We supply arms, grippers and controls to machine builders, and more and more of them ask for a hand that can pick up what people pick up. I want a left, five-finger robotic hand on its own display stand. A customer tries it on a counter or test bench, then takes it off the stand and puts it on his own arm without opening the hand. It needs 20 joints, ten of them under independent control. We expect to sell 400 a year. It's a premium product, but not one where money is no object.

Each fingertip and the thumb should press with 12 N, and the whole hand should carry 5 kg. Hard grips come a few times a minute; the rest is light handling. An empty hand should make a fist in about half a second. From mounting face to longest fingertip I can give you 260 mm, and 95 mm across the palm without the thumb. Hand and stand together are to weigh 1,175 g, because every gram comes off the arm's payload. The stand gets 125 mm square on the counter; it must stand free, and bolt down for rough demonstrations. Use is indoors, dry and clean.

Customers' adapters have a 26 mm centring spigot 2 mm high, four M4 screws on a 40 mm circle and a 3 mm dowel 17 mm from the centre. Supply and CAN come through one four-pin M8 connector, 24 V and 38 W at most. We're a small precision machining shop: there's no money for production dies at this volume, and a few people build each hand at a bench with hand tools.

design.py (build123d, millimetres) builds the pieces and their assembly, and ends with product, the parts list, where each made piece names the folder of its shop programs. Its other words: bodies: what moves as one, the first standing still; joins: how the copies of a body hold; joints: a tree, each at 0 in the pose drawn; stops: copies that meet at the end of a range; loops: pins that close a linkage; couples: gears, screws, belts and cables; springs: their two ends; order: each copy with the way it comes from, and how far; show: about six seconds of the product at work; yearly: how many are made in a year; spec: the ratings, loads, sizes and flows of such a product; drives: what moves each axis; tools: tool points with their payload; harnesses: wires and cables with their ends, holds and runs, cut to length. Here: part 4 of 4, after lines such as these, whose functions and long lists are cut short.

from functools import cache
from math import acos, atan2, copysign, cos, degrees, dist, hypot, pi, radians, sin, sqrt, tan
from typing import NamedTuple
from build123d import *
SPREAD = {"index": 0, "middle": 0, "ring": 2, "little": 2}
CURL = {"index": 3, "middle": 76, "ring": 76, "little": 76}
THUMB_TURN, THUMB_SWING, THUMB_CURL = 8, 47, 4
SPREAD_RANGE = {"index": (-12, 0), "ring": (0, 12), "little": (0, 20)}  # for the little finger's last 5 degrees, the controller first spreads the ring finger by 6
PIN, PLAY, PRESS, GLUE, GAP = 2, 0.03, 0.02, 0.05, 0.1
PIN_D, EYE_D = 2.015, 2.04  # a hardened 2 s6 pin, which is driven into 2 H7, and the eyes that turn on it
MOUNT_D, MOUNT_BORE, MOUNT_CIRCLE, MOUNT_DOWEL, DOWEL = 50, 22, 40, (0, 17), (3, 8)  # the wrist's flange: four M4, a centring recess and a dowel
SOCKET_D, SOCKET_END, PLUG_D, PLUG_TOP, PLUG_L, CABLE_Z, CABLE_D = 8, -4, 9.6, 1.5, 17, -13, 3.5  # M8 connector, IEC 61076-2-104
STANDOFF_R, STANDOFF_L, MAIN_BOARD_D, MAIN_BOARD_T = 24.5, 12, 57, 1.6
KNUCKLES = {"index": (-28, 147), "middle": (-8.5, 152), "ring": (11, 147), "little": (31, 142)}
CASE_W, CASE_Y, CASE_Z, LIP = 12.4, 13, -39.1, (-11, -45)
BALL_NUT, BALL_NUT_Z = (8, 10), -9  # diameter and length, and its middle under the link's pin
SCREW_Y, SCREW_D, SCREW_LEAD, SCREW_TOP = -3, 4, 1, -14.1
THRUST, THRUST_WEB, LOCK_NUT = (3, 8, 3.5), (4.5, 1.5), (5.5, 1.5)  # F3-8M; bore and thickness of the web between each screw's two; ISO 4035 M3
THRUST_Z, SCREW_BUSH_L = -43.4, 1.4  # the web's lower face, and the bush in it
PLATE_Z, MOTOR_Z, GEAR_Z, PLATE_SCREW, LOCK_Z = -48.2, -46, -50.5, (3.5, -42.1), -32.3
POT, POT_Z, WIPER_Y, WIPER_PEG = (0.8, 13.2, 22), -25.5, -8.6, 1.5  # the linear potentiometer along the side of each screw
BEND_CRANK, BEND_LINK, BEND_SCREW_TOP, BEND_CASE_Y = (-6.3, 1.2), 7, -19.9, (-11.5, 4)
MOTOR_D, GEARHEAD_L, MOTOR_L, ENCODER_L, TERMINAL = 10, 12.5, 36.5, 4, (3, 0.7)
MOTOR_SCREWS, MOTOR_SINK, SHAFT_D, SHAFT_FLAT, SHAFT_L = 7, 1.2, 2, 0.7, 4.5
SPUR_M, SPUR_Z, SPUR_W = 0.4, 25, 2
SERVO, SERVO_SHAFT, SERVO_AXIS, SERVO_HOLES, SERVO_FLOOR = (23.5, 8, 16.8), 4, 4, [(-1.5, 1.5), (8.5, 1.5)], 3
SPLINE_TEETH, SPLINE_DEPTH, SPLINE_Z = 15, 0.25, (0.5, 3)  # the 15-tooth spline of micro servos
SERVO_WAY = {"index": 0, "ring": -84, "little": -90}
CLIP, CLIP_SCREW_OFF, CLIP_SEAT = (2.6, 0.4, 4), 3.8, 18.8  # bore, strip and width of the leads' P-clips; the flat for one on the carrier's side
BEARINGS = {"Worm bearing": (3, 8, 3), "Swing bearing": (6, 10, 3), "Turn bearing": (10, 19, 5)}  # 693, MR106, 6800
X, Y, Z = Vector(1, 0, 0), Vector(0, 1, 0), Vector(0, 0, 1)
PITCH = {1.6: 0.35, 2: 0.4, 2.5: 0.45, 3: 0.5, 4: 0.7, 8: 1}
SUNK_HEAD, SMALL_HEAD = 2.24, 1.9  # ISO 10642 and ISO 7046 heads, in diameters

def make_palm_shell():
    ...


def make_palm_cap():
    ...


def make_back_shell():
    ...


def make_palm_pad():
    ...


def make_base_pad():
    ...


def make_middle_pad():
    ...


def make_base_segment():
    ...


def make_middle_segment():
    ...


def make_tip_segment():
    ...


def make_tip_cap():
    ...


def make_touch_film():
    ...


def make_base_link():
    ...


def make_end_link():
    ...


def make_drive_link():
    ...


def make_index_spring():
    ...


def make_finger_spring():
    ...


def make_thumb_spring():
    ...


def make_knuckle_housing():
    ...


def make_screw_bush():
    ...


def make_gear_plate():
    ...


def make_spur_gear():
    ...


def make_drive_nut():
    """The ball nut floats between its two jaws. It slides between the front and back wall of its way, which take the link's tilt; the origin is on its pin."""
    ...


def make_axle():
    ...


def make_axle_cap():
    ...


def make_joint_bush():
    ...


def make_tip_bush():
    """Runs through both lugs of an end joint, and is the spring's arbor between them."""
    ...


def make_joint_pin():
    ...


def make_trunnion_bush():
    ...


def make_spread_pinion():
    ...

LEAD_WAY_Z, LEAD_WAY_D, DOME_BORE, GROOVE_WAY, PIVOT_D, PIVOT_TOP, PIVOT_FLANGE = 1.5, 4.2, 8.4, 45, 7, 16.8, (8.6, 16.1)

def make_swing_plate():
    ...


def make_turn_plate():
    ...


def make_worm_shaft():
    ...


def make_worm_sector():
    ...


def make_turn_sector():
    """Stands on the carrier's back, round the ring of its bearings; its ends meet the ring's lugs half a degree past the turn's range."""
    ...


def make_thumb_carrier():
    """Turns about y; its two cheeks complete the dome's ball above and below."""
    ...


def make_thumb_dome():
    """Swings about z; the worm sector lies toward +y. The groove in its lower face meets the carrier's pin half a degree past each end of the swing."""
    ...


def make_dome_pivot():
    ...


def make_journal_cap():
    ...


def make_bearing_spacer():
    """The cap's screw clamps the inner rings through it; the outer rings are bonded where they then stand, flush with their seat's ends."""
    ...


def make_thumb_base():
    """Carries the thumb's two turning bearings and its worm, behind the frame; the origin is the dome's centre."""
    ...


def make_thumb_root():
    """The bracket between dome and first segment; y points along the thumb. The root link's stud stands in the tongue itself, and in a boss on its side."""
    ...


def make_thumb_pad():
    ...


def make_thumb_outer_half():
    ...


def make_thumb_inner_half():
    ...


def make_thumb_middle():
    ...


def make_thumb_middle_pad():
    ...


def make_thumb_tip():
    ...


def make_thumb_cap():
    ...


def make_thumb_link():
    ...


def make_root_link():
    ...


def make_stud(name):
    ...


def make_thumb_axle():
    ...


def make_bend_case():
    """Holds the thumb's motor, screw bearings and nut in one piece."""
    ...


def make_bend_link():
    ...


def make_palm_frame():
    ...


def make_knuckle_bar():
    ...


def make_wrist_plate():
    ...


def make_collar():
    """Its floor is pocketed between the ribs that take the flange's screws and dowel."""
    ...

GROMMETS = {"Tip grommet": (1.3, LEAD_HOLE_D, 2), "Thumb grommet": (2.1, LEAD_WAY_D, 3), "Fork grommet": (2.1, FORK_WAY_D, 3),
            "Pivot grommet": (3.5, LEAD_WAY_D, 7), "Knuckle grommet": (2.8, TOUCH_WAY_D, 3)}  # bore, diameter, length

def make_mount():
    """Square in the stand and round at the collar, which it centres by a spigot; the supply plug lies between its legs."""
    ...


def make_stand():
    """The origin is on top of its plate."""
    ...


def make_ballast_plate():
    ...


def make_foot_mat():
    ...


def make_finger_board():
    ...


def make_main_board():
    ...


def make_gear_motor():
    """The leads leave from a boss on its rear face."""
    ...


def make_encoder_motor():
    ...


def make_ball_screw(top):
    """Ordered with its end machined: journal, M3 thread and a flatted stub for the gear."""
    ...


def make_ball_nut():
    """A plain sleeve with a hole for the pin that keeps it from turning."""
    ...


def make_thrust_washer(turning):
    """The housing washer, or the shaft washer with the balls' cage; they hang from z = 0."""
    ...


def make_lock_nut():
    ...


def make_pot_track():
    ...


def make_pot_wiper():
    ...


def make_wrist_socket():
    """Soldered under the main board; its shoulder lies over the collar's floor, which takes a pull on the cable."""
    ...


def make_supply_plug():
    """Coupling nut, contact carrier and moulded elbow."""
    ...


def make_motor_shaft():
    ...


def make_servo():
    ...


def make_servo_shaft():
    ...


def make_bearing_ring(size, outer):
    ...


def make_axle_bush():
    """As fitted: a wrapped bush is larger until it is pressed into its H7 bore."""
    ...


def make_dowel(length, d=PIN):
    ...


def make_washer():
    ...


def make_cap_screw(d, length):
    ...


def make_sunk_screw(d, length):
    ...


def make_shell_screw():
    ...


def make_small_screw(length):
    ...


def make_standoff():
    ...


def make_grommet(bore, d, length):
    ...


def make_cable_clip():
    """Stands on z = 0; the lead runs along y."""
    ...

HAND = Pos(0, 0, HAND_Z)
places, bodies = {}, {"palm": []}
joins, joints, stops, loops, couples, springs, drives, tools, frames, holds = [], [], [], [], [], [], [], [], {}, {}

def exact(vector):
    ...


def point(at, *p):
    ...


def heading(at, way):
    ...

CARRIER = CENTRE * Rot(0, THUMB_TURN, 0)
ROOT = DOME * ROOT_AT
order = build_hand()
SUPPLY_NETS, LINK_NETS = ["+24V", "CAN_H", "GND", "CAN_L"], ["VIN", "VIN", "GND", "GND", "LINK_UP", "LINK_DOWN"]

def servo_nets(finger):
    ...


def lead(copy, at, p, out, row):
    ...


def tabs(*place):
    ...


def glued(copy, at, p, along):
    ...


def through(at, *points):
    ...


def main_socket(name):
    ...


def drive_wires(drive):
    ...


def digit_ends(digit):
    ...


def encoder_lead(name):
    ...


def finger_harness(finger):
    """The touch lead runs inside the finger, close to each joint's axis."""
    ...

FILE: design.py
def thumb_harness():
    digit, groove = frames["thumb"], CARRIER * Rot(0, 0, GROOVE_WAY)
    beside_motor = [*through(digit["case"], (-4.3, 11.2, -12), (-4.3, 11.2, -32)), *through(digit["base"], (-8.2, 7.5, 17.5))]
    ends = {"motor": lead(*digit["motor"], (-1.06, -1.06, -MOTOR_L - TERMINAL[1] + 0.2), (-X - Y).normalized(), (X - Y).normalized()),
            "pot": tabs(*digit["pot"], (-CASE_W / 2, 0.5, POT[2] / 2 - 1.5), (-Z - X / 2).normalized(), Y)}
    return {"name": "Thumb", "after": digit["film"], "wires": drive_wires("thumb"), "ends": {"board": main_socket("thumb"), **digit_ends(digit), **ends},
            "holds": {"root": digit["grip"], "tip": digit["tip_grip"], "way": glued("Thumb inner half-1", digit["base"], (-8.6, -2, 7), (0, -6.7, -8)), **holds["thumb"]},
            "runs": [["motor", 50, *beside_motor, "way"], ["pot", 29, *through(digit["base"], (-8.6, 0.5, 12)), "way"], ["film", 5, "tip"],
                     ["tip", 86, *through(digit["middle"], (-1.45, -0.8, 31), (-1.45, 0, 11), (-3.5, 2.5, 4)), *through(digit["case"], (-4.2, 8, -8)), *beside_motor, "way"],
                     ["way", 9, *through(digit["base"], (-8.6, -5.2, 3.2)), "fork", 18, *through(ROOT, (-1, 22.5, LEAD_WAY_Z), (0, 19, LEAD_WAY_Z)), "root"],
                     ["root", 35, *through(groove, (0, 0, 8), (0, 0, 15)), "carrier"],
                     {"via": ["carrier", 70, *through(HAND, (2, -8, 73), (5, -15, 61), (4, -22, 44)), "wrist"], "cover": "sleeve"}, ["wrist", 45, *through(HAND, (-8, -19, 22), (-22, -13, 21)), "board"]]}


def swing_harness():
    """Like the thumb's, it crosses the turn in a sleeved loop between a clip on the carrier and a grommet in the wrist plate."""
    return {"name": "Thumb swing", "after": "@main board", "wires": drive_wires("swing"), "ends": {"board": main_socket("swing"), "motor": encoder_lead("swing")},
            "holds": holds["swing"], "runs": [["motor", 24, *through(CARRIER, (30, 25, 3), (24, 27, -1.5)), "carrier"],
                                              {"via": ["carrier", 50, *through(HAND, (4, -7, 57), (9, -13, 44)), "wrist"], "cover": "sleeve"}, ["wrist", 39, *through(HAND, (0, -21, 22), (-13, -23, 21)), "board"]]}


def turn_harness():
    return {"name": "Thumb turn", "after": "@main board", "wires": drive_wires("turn"), "ends": {"board": main_socket("turn"), "motor": encoder_lead("turn")},
            "runs": [["motor", 40, *through(HAND, (4, 15, 28)), "board"]]}


def link_harness():
    colours = ["red", "red", "black", "black", "white", "blue"]
    return {"name": "Link", "after": "@main board", "ends": {"main": main_socket("link"), "fingers": {"board": "Finger board-1", "ref": "J5"}},
            "wires": [[net, f"main.{k + 2}", f"fingers.{k + 1}", f"AWG28 PTFE {colours[k]}", 0.42 if k < 4 else 0.001] for k, net in enumerate(LINK_NETS)],
            "holds": {"spine": glued("Palm frame-1", HAND, (29.5, 13, 68), -Z)},
            "runs": [["fingers", 29, *through(HAND, (26, 13.5, 84)), "spine", 75, *through(HAND, (26, 13.2, 47), (18, 15, 35.5), (7, 18, 33)), "main"]]}


SERVO_LEADS = {"index": (-1, 80, [(15, -16, 66), (13, -13, 50), (2, -11, 35)]), "ring": (1, 80, [(15.5, -5, 72), (12, -9, 52), (4, -13, 35)]), "little": (-1, 80, [(17, -8, 66), (11, -14, 50), (4, -14, 35)])}


def servo_harness(finger):
    """The index servo's lead is taped to its neighbour, clear of the thumb's carrier."""
    side, length, way = SERVO_LEADS[finger]
    taped = {"tape": glued(frames["ring"]["servo"][0], HAND, (9, -16.3, 79), (2, 0, -1)) | {"by": "tape"}} if finger == "index" else {}
    return {"name": f"{finger.capitalize()} servo", "after": frames["little"]["servo"][0], "holds": taped,
            "ends": {"board": main_socket(finger), "servo": lead(*frames[finger]["servo"], (16, side * SERVO[1] / 2, -11), side * Y, Z)},
            "wires": [[net, f"board.{k + 1}", f"servo.{k + 1}", f"AWG32 flex {colour}", amps] for k, (net, colour, amps) in enumerate(zip(servo_nets(finger), ("brown", "red", "orange"), (0.3, 0.3, 0.001)))],
            "runs": [["servo", *[26, *through(HAND, (-5, -8, 85.5), (2, -15, 83)), "tape"] * len(taped), length, *through(HAND, *way), "board"]]}


def supply_harness():
    cores = zip(SUPPLY_NETS, ("brown", "white", "blue", "black"), (1.59, 0.05, 1.59, 0.05))
    return {"name": "Supply", "after": "Supply plug-1",
            "ends": {"wrist": {"on": "Wrist socket-1", "drawn": "Supply plug-1", "by": "M8 4", "at": point(HAND, -PLUG_L, 0, CABLE_Z), "out": exact(-X)},
                     "host": {"by": "open", "at": point(HAND, -PLUG_L - 12, 0, CABLE_Z), "out": exact(X)}},
            "runs": [["wrist", 12, "host"]],  # the cable goes on to the host's supply and CAN plug
            "cables": [{"kind": "4x0.14 cable, two twisted pairs", "d": CABLE_D, "from": "wrist", "to": "host", "cores": [[net, str(k), str(k), colour, amps] for k, (net, colour, amps) in enumerate(cores, 1)]}]}


harnesses = [*map(finger_harness, KNUCKLES), thumb_harness(), swing_harness(), turn_harness(), link_harness(), *map(servo_harness, SERVO_WAY), supply_harness()]


# ---------------------------------------------------------------- the product

SATIN, BLACK, RUBBER = "anodised aluminium", "black anodised aluminium", "black rubber"
MADE = {  # brass and bronze are half hard, stainless bar is cold drawn
    "Stand": ("PETG", "#c8202c plastic"),
    "Ballast plate": ("aluminium 6061-T6", SATIN),
    "Foot mat": ("rubber EPDM", RUBBER),
    "Mount": ("aluminium 6061-T6", "aluminium"),
    "Collar": ("aluminium 6061-T6", SATIN),
    "Wrist plate": ("aluminium 7075-T6", "aluminium"),
    "Palm frame": ("aluminium 6061-T6", "aluminium"),
    "Knuckle bar": ("aluminium 7075-T6", "aluminium"),
    "Trunnion bush": ("phosphor bronze", "bronze"),
    "Palm shell": ("aluminium 6061-T6", SATIN),
    "Palm cap": ("aluminium 6061-T6", SATIN),
    "Back shell": ("aluminium 6061-T6", SATIN),
    "Palm pad": ("silicone", RUBBER),
    "Main board": ("FR4", "green"),
    "Finger board": ("FR4", "green"),
    "Knuckle housing": ("aluminium 7075-T6", "grey anodised aluminium"),
    "Gear plate": ("aluminium 7075-T6", "grey anodised aluminium"),
    "Spur gear": ("brass C360", "brass"),
    "Drive nut": ("phosphor bronze", "bronze"),
    "Drive link": ("brass C360", "brass"),
    "Spread pinion": ("brass C360", "brass"),
    "Base segment": ("aluminium 7075-T6", SATIN),
    "Middle segment": ("aluminium 7075-T6", SATIN),
    "Tip segment": ("aluminium 7075-T6", SATIN),
    "Base link": ("aluminium 7075-T6", BLACK),
    "End link": ("aluminium 7075-T6", BLACK),
    "Base pad": ("silicone", RUBBER),
    "Middle pad": ("silicone", RUBBER),
    "Tip cap": ("silicone", RUBBER),
    "Axle": ("stainless steel 303", "stainless steel"),
    "Axle cap": ("stainless steel 303", "stainless steel"),
    "Joint bush": ("phosphor bronze", "bronze"),
    "Thumb base": ("aluminium 7075-T6", "aluminium"),
    "Thumb carrier": ("aluminium 7075-T6", SATIN),
    "Thumb dome": ("aluminium 7075-T6", SATIN),
    "Turn plate": ("aluminium 7075-T6", "aluminium"),
    "Swing plate": ("aluminium 7075-T6", "aluminium"),
    "Worm shaft": ("stainless steel 420", "stainless steel"),
    "Worm sector": ("phosphor bronze", "bronze"),
    "Dome pivot": ("stainless steel 303", "stainless steel"),
    "Journal cap": ("stainless steel 303", "stainless steel"),
    "Thumb root": ("aluminium 7075-T6", BLACK),
    "Thumb inner half": ("aluminium 6061-T6", SATIN),
    "Thumb outer half": ("aluminium 6061-T6", SATIN),
    "Thumb pad": ("silicone", RUBBER),
    "Bend case": ("aluminium 7075-T6", "grey anodised aluminium"),
    "Bend link": ("brass C360", "brass"),
    "Thumb axle": ("stainless steel 303", "stainless steel"),
    "Root link": ("phosphor bronze", "bronze"),
    "Link stud": ("stainless steel 420", "stainless steel"),
    "Thumb link": ("aluminium 7075-T6", BLACK),
    "Thumb middle": ("aluminium 7075-T6", SATIN),
    "Thumb middle pad": ("silicone", RUBBER),
    "Thumb tip": ("aluminium 7075-T6", SATIN),
    "Thumb cap": ("silicone", RUBBER),
    "Bearing spacer": ("stainless steel 303", "stainless steel"),
    "Index spring": ("spring steel", "steel"),  # one spring, as it sits at three angles
    "Finger spring": ("spring steel", "steel"),
    "Thumb spring": ("spring steel", "steel"),
    "Screw bush": ("phosphor bronze", "bronze"),
    "Tip bush": ("phosphor bronze", "bronze"),
    "Joint pin": ("stainless steel 420", "stainless steel"),
    "Root stud": ("stainless steel 420", "stainless steel"),
    "Turn sector": ("phosphor bronze", "bronze"),
}


def thread(male, d, start, end):
    return {"male": male, "d": d, "pitch": PITCH[d], "from": exact(start), "to": exact(end)}


# The motor is 10 x 24 mm, with 10 mN m/A and 27 ohm: 2.05 mN m at its rated 0.21 A (1.2 W of heat), 5.5 at 0.56 A for the second that a grip takes to close,
# and 22000 rpm unloaded on 24 V. Its gearhead passes 81 %
def gear_motor(name, ratio, encoder=False):
    sold = f"coreless motor 10 x 24 with two-stage planetary gearhead {ratio}:1{' and magnetic encoder' * encoder}, 24 V, 0.21 A"
    return {name: {"bought": sold, "material": "steel", "finish": "stainless steel", "grams": 17 + encoder,
                   "threads": [thread(False, 1.6, (s * MOTOR_SCREWS / 2, 0, 0), (s * MOTOR_SCREWS / 2, 0, -2.6)) for s in (1, -1)]},
            f"{name} shaft": {"bought": sold, "material": "steel", "finish": "steel", "grams": 0.4}}

def ball_screw(screw, nut, top):
    sold = {"bought": f"rolled ball screw {SCREW_D} x {SCREW_LEAD}, {top - GEAR_Z:.0f} long, machined end, nut {BALL_NUT[0]} x {BALL_NUT[1]}, 580 N static", "material": "bearing steel", "finish": "steel"}
    return {screw: sold | {"grams": round(0.075 * (top - GEAR_Z), 1), "threads": [thread(True, THRUST[0], (0, 0, GEAR_Z + SPUR_W), (0, 0, THRUST_Z - THRUST[2] + 0.8))]}, nut: sold | {"grams": 2.5}}


SERVO_NAME = "micro servo 23.5 x 8 x 16.8, steel gears, 180 degrees, tapped base, 6 V, 0.38 N m"
POT_NAME, THRUST_NAME = "linear potentiometer element with wiper and solder tabs, conductive plastic, 15 mm travel, 10k", "thrust ball bearing F3-8M, 3 x 8 x 3.5, 590 N static"
BOUGHT = {
    **gear_motor("Finger motor", 14), **gear_motor("Bend motor", 14), **gear_motor("Thumb motor", 16, encoder=True), **gear_motor("Turn motor", 36, encoder=True),
    **ball_screw("Ball screw", "Ball nut", SCREW_TOP), **ball_screw("Thumb ball screw", "Thumb ball nut", BEND_SCREW_TOP),
    "Thrust bearing housing washer": {"bought": THRUST_NAME, "material": "bearing steel", "finish": "steel", "grams": 0.3},
    "Thrust bearing shaft washer": {"bought": THRUST_NAME, "material": "bearing steel", "finish": "steel", "grams": 0.6},
    "Lock nut": {"bought": "ISO4035 M3"},
    "Potentiometer": {"bought": POT_NAME, "material": "FR4", "finish": "black plastic", "grams": 0.45},
    "Potentiometer wiper": {"bought": POT_NAME, "material": "PBT", "finish": "black plastic", "grams": 0.05},
    "Wrist socket": {"bought": "M8 connector, 4 pins, male, for a circuit board, 30 V 4 A", "material": "brass", "finish": "nickel", "grams": 5, "threads": [thread(True, SOCKET_D, (0, 0, SOCKET_END), (0, 0, PLUG_TOP + 1.5))]},
    "Supply plug": {"bought": "M8 angled plug, 4 pins, female, 30 V 4 A", "material": "TPU", "finish": "black plastic", "grams": 4, "threads": [thread(False, SOCKET_D, (0, 0, PLUG_TOP), (0, 0, SOCKET_END))]},
    "Flange dowel": {"bought": f"hardened and ground dowel pin {DOWEL[0]} s6 x {DOWEL[1]}, stainless, 52 HRC", "material": "stainless steel 420", "finish": "ground steel", "grams": 0.45},
    "Spread servo": {"bought": SERVO_NAME, "material": "aluminium", "finish": BLACK, "grams": 8.3, "threads": [thread(False, 2, (*p, -SERVO[2]), (*p, 3.6 - SERVO[2])) for p in SERVO_HOLES]},
    "Spread servo shaft": {"bought": SERVO_NAME, "material": "steel", "finish": "steel", "grams": 0.65, "threads": [thread(False, 2, (0, 0, SPLINE_Z[1] - GAP), (0, 0, -1.8))]},
    "Touch film": {"bought": "piezoresistive force sensor film 7.2 x 9.6, 20 N, with solder tabs", "material": "PET", "finish": "black plastic", "grams": 0.05},
    "Axle bush": {"bought": "wrapped composite bush 3 x 4.5 x 3", "material": "mild steel strip with sintered bronze and PTFE lining", "finish": "tin-plated steel", "grams": 0.2},
    **{name: {"bought": f"cable bushing {d} x {bore} x {length}, silicone", "material": "silicone", "finish": RUBBER, "grams": round(0.0009 * (d ** 2 - bore ** 2) * length, 3)}
       for name, (bore, d, length) in GROMMETS.items()},
    "Shell screw": {"bought": "cross-recessed countersunk screw M2 x 4, head 3.8, stainless", "material": "stainless steel 304", "finish": "stainless steel", "grams": 0.11,
                    "threads": [thread(True, 2, (0, 0, 1 - SMALL_HEAD), (0, 0, -4))]},
    "Cable clip": {"bought": f"P-clip for a 2.5 mm cable, {CLIP[2]} wide, for M2, nylon", "material": "PA66", "finish": "white plastic", "grams": 0.03},
    "Washer M2": {"bought": "ISO7089 M2"},
    "Standoff": {"bought": "male-female hexagon standoff M2.5 x 12 + 6, 5 across flats, aluminium", "material": "aluminium", "finish": "aluminium", "grams": 0.7,
                 "threads": [thread(True, 2.5, (0, 0, 0), (0, 0, -6)), thread(False, 2.5, (0, 0, STANDOFF_L), (0, 0, STANDOFF_L - 6))]},
    **{f"{kind} {ring} ring": {"bought": f"miniature ball bearing {d} x {outside} x {width}" + ", full complement, 1200 N static" * (kind == "Turn bearing"), "material": "bearing steel", "finish": "steel",
                               "grams": round(share * (outside ** 2 - d ** 2) * width, 2)}
       for kind, (d, outside, width) in BEARINGS.items() for ring, share in (("outer", 0.0024), ("inner", 0.0014))},
}
for piece in places:
    kind, _, size = piece.rpartition(" ")
    length = size.partition("x")[2]
    if kind == "Pin":
        BOUGHT[piece] = {"bought": f"hardened and ground dowel pin {PIN_D} x {length}, stainless, 52 HRC", "material": "stainless steel 420", "finish": "ground steel", "grams": round(0.025 * int(length), 2)}
    elif kind in ("Cap screw", "Sunk screw"):
        BOUGHT[piece] = {"bought": f"{'ISO4762' if kind == 'Cap screw' else 'ISO10642'} {size}", "finish": "stainless steel"}
    elif kind == "Screw" and length:
        BOUGHT[piece] = {"bought": f"spectacle screw M1.6 x {length}, head 2.5, slotted, stainless", "material": "stainless steel 304", "finish": "stainless steel", "grams": 0.08,
                         "threads": [thread(True, 1.6, (0, 0, 0), (0, 0, -int(length)))]}

PIECES = {name: {"folder": name.lower().replace(" ", "_"), "material": material, "finish": finish} for name, (material, finish) in MADE.items()}
for piece in ("Index spring", "Finger spring", "Thumb spring"):
    PIECES[piece]["flexible"] = True


def gesture(curl, spread, turn, swing, bend):
    move = {f"{finger} bend": angle - CURL[finger] for finger, angle in zip(KNUCKLES, curl)}
    move |= {f"{finger} spread": round(spread * (sum(span) - SPREAD[finger]), 1) for finger, span in SPREAD_RANGE.items()}
    return move | {"thumb turn": turn - THUMB_TURN, "thumb swing": THUMB_SWING - swing, "thumb bend": bend - THUMB_CURL}


def copies(piece, shape):
    return [at * shape for at in places[piece]]


if __name__ == "__main__":
    assembly = Compound(children=[
        *copies("Stand", make_stand()),  # Stand
        *copies("Ballast plate", make_ballast_plate()),  # Ballast plate
        *copies("Foot mat", make_foot_mat()),  # Foot mat
        *copies("Mount", make_mount()),  # Mount
        *copies("Collar", make_collar()),  # Collar
        *copies("Wrist plate", make_wrist_plate()),  # Wrist plate
        *copies("Palm frame", make_palm_frame()),  # Palm frame
        *copies("Knuckle bar", make_knuckle_bar()),  # Knuckle bar
        *copies("Trunnion bush", make_trunnion_bush()),  # Trunnion bush
        *copies("Palm shell", make_palm_shell()),  # Palm shell
        *copies("Palm cap", make_palm_cap()),  # Palm cap
        *copies("Back shell", make_back_shell()),  # Back shell
        *copies("Palm pad", make_palm_pad()),  # Palm pad
        *copies("Main board", make_main_board()),  # Main board
        *copies("Finger board", make_finger_board()),  # Finger board
        *copies("Knuckle housing", make_knuckle_housing()),  # Knuckle housing
        *copies("Gear plate", make_gear_plate()),  # Gear plate
        *copies("Spur gear", make_spur_gear()),  # Spur gear
        *copies("Drive nut", make_drive_nut()),  # Drive nut
        *copies("Drive link", make_drive_link()),  # Drive link
        *copies("Spread pinion", make_spread_pinion()),  # Spread pinion
        *copies("Base segment", make_base_segment()),  # Base segment
        *copies("Middle segment", make_middle_segment()),  # Middle segment
        *copies("Tip segment", make_tip_segment()),  # Tip segment
        *copies("Base link", make_base_link()),  # Base link
        *copies("End link", make_end_link()),  # End link
        *copies("Base pad", make_base_pad()),  # Base pad
        *copies("Middle pad", make_middle_pad()),  # Middle pad
        *copies("Tip cap", make_tip_cap()),  # Tip cap
        *copies("Axle", make_axle()),  # Axle
        *copies("Axle cap", make_axle_cap()),  # Axle cap
        *copies("Joint bush", make_joint_bush()),  # Joint bush
        *copies("Thumb base", make_thumb_base()),  # Thumb base
        *copies("Thumb carrier", make_thumb_carrier()),  # Thumb carrier
        *copies("Thumb dome", make_thumb_dome()),  # Thumb dome
        *copies("Turn plate", make_turn_plate()),  # Turn plate
        *copies("Swing plate", make_swing_plate()),  # Swing plate
        *copies("Worm shaft", make_worm_shaft()),  # Worm shaft
        *copies("Worm sector", make_worm_sector()),  # Worm sector
        *copies("Turn sector", make_turn_sector()),  # Turn sector
        *copies("Dome pivot", make_dome_pivot()),  # Dome pivot
        *copies("Journal cap", make_journal_cap()),  # Journal cap
        *copies("Thumb root", make_thumb_root()),  # Thumb root
        *copies("Thumb inner half", make_thumb_inner_half()),  # Thumb inner half
        *copies("Thumb outer half", make_thumb_outer_half()),  # Thumb outer half
        *copies("Thumb pad", make_thumb_pad()),  # Thumb pad
        *copies("Bend case", make_bend_case()),  # Bend case
        *copies("Bend link", make_bend_link()),  # Bend link
        *copies("Bearing spacer", make_bearing_spacer()),  # Bearing spacer
        *copies("Index spring", make_index_spring()),  # Index spring
        *copies("Finger spring", make_finger_spring()),  # Finger spring
        *copies("Thumb spring", make_thumb_spring()),  # Thumb spring
        *copies("Thumb axle", make_thumb_axle()),  # Thumb axle
        *copies("Root link", make_root_link()),  # Root link
        *copies("Link stud", make_stud("Link stud")),  # Link stud
        *copies("Root stud", make_stud("Root stud")),  # Root stud
        *copies("Thumb link", make_thumb_link()),  # Thumb link
        *copies("Thumb middle", make_thumb_middle()),  # Thumb middle
        *copies("Thumb middle pad", make_thumb_middle_pad()),  # Thumb middle pad
        *copies("Thumb tip", make_thumb_tip()),  # Thumb tip
        *copies("Thumb cap", make_thumb_cap()),  # Thumb cap
        *copies("Screw bush", make_screw_bush()),  # Screw bush
        *copies("Tip bush", make_tip_bush()),  # Tip bush
        *copies("Joint pin", make_joint_pin()),  # Joint pin
        *copies("Finger motor", make_gear_motor()),  # Finger motor
        *copies("Finger motor shaft", make_motor_shaft()),  # Finger motor shaft
        *copies("Turn motor", make_encoder_motor()),  # Turn motor
        *copies("Turn motor shaft", make_motor_shaft()),  # Turn motor shaft
        *copies("Thumb motor", make_encoder_motor()),  # Thumb motor
        *copies("Thumb motor shaft", make_motor_shaft()),  # Thumb motor shaft
        *copies("Bend motor", make_gear_motor()),  # Bend motor
        *copies("Bend motor shaft", make_motor_shaft()),  # Bend motor shaft
        *copies("Spread servo", make_servo()),  # Spread servo
        *copies("Spread servo shaft", make_servo_shaft()),  # Spread servo shaft
        *copies("Touch film", make_touch_film()),  # Touch film
        *copies("Axle bush", make_axle_bush()),  # Axle bush
        *copies("Ball screw", make_ball_screw(SCREW_TOP)),  # Ball screw
        *copies("Ball nut", make_ball_nut()),  # Ball nut
        *copies("Thumb ball screw", make_ball_screw(BEND_SCREW_TOP)),  # Thumb ball screw
        *copies("Thumb ball nut", make_ball_nut()),  # Thumb ball nut
        *copies("Thrust bearing housing washer", make_thrust_washer(False)),  # Thrust bearing housing washer
        *copies("Thrust bearing shaft washer", make_thrust_washer(True)),  # Thrust bearing shaft washer
        *copies("Lock nut", make_lock_nut()),  # Lock nut
        *copies("Potentiometer", make_pot_track()),  # Potentiometer
        *copies("Potentiometer wiper", make_pot_wiper()),  # Potentiometer wiper
        *copies("Wrist socket", make_wrist_socket()),  # Wrist socket
        *copies("Supply plug", make_supply_plug()),  # Supply plug
        *copies("Flange dowel", make_dowel(DOWEL[1], DOWEL[0])),  # Flange dowel
        *copies("Washer M2", make_washer()),  # Washer M2
        *copies("Standoff", make_standoff()),  # Standoff
        *copies("Shell screw", make_shell_screw()),  # Shell screw
        *copies("Cable clip", make_cable_clip()),  # Cable clip
        *copies("Tip grommet", make_grommet(*GROMMETS["Tip grommet"])),  # Tip grommet
        *copies("Thumb grommet", make_grommet(*GROMMETS["Thumb grommet"])),  # Thumb grommet
        *copies("Fork grommet", make_grommet(*GROMMETS["Fork grommet"])),  # Fork grommet
        *copies("Pivot grommet", make_grommet(*GROMMETS["Pivot grommet"])),  # Pivot grommet
        *copies("Knuckle grommet", make_grommet(*GROMMETS["Knuckle grommet"])),  # Knuckle grommet
        *copies("Worm bearing outer ring", make_bearing_ring(BEARINGS["Worm bearing"], True)),  # Worm bearing outer ring
        *copies("Worm bearing inner ring", make_bearing_ring(BEARINGS["Worm bearing"], False)),  # Worm bearing inner ring
        *copies("Swing bearing outer ring", make_bearing_ring(BEARINGS["Swing bearing"], True)),  # Swing bearing outer ring
        *copies("Swing bearing inner ring", make_bearing_ring(BEARINGS["Swing bearing"], False)),  # Swing bearing inner ring
        *copies("Turn bearing outer ring", make_bearing_ring(BEARINGS["Turn bearing"], True)),  # Turn bearing outer ring
        *copies("Turn bearing inner ring", make_bearing_ring(BEARINGS["Turn bearing"], False)),  # Turn bearing inner ring
        *copies("Pin 2x4", make_dowel(4)),  # Pin 2x4
        *copies("Pin 2x6", make_dowel(6)),  # Pin 2x6
        *copies("Pin 2x7", make_dowel(7)),  # Pin 2x7
        *copies("Pin 2x11", make_dowel(11)),  # Pin 2x11
        *copies("Pin 2x14", make_dowel(14)),  # Pin 2x14
        *copies("Pin 2x16", make_dowel(16)),  # Pin 2x16
        *copies("Pin 2x22", make_dowel(22)),  # Pin 2x22
        *copies("Screw M1.6x3", make_small_screw(3)),  # Screw M1.6x3
        *copies("Screw M1.6x8", make_small_screw(8)),  # Screw M1.6x8
        *copies("Cap screw M2x4", make_cap_screw(2, 4)),  # Cap screw M2x4
        *copies("Cap screw M2x6", make_cap_screw(2, 6)),  # Cap screw M2x6
        *copies("Cap screw M2x8", make_cap_screw(2, 8)),  # Cap screw M2x8
        *copies("Cap screw M2.5x6", make_cap_screw(2.5, 6)),  # Cap screw M2.5x6
        *copies("Cap screw M2.5x8", make_cap_screw(2.5, 8)),  # Cap screw M2.5x8
        *copies("Cap screw M3x10", make_cap_screw(3, 10)),  # Cap screw M3x10
        *copies("Sunk screw M2x5", make_sunk_screw(2, 5)),  # Sunk screw M2x5
        *copies("Sunk screw M2x6", make_sunk_screw(2, 6)),  # Sunk screw M2x6
        *copies("Sunk screw M2x10", make_sunk_screw(2, 10)),  # Sunk screw M2x10
        *copies("Sunk screw M2x14", make_sunk_screw(2, 14)),  # Sunk screw M2x14
        *copies("Sunk screw M2.5x12", make_sunk_screw(2.5, 12)),  # Sunk screw M2.5x12
        *copies("Sunk screw M3x8", make_sunk_screw(3, 8)),  # Sunk screw M3x8
        *copies("Sunk screw M4x40", make_sunk_screw(4, 40)),  # Sunk screw M4x40
    ])

product = {
    "name": "Five-finger linkage hand, left, on its stand",
    "yearly": 400,
    "pieces": PIECES | BOUGHT,
    "bodies": bodies,
    "joins": joins,
    "joints": joints,
    "stops": stops,
    "loops": loops,
    "couples": couples,
    "springs": springs,
    "drives": drives,
    "tools": tools,
    "harnesses": harnesses,
    "order": order,
    "show": [
        {"move": gesture((0, 0, 0, 0), 0, 0, 60, 0), "seconds": 1},
        {"move": gesture((0, 0, 0, 0), 1, 22, 55, 0), "seconds": 0.8},
        {"move": gesture((45, 20, 12, 6), 0, 8, 14, 20), "seconds": 1.2},
        {"move": gesture((0, 0, 0, 0), 0, 55, -15, 10), "seconds": 0.8},
        {"move": gesture((0, 0, 0, 0), 0, 5, 35, 0), "seconds": 0.5},
        {"move": gesture((82, 82, 82, 82), 0, 10, 55, 22), "seconds": 1.4},
        {"move": gesture(CURL.values(), 0, THUMB_TURN, THUMB_SWING, THUMB_CURL), "seconds": 0.8},
    ],
    "spec": {"grams": 1175, "volts": 24, "watts": 38,
             "loads": [{"on": tool["on"], "newtons": 12, "at": tool["at"], "way": heading(frames[digit]["tip"], Y)} for tool, digit in zip(tools, [*KNUCKLES, "thumb"])]},
}
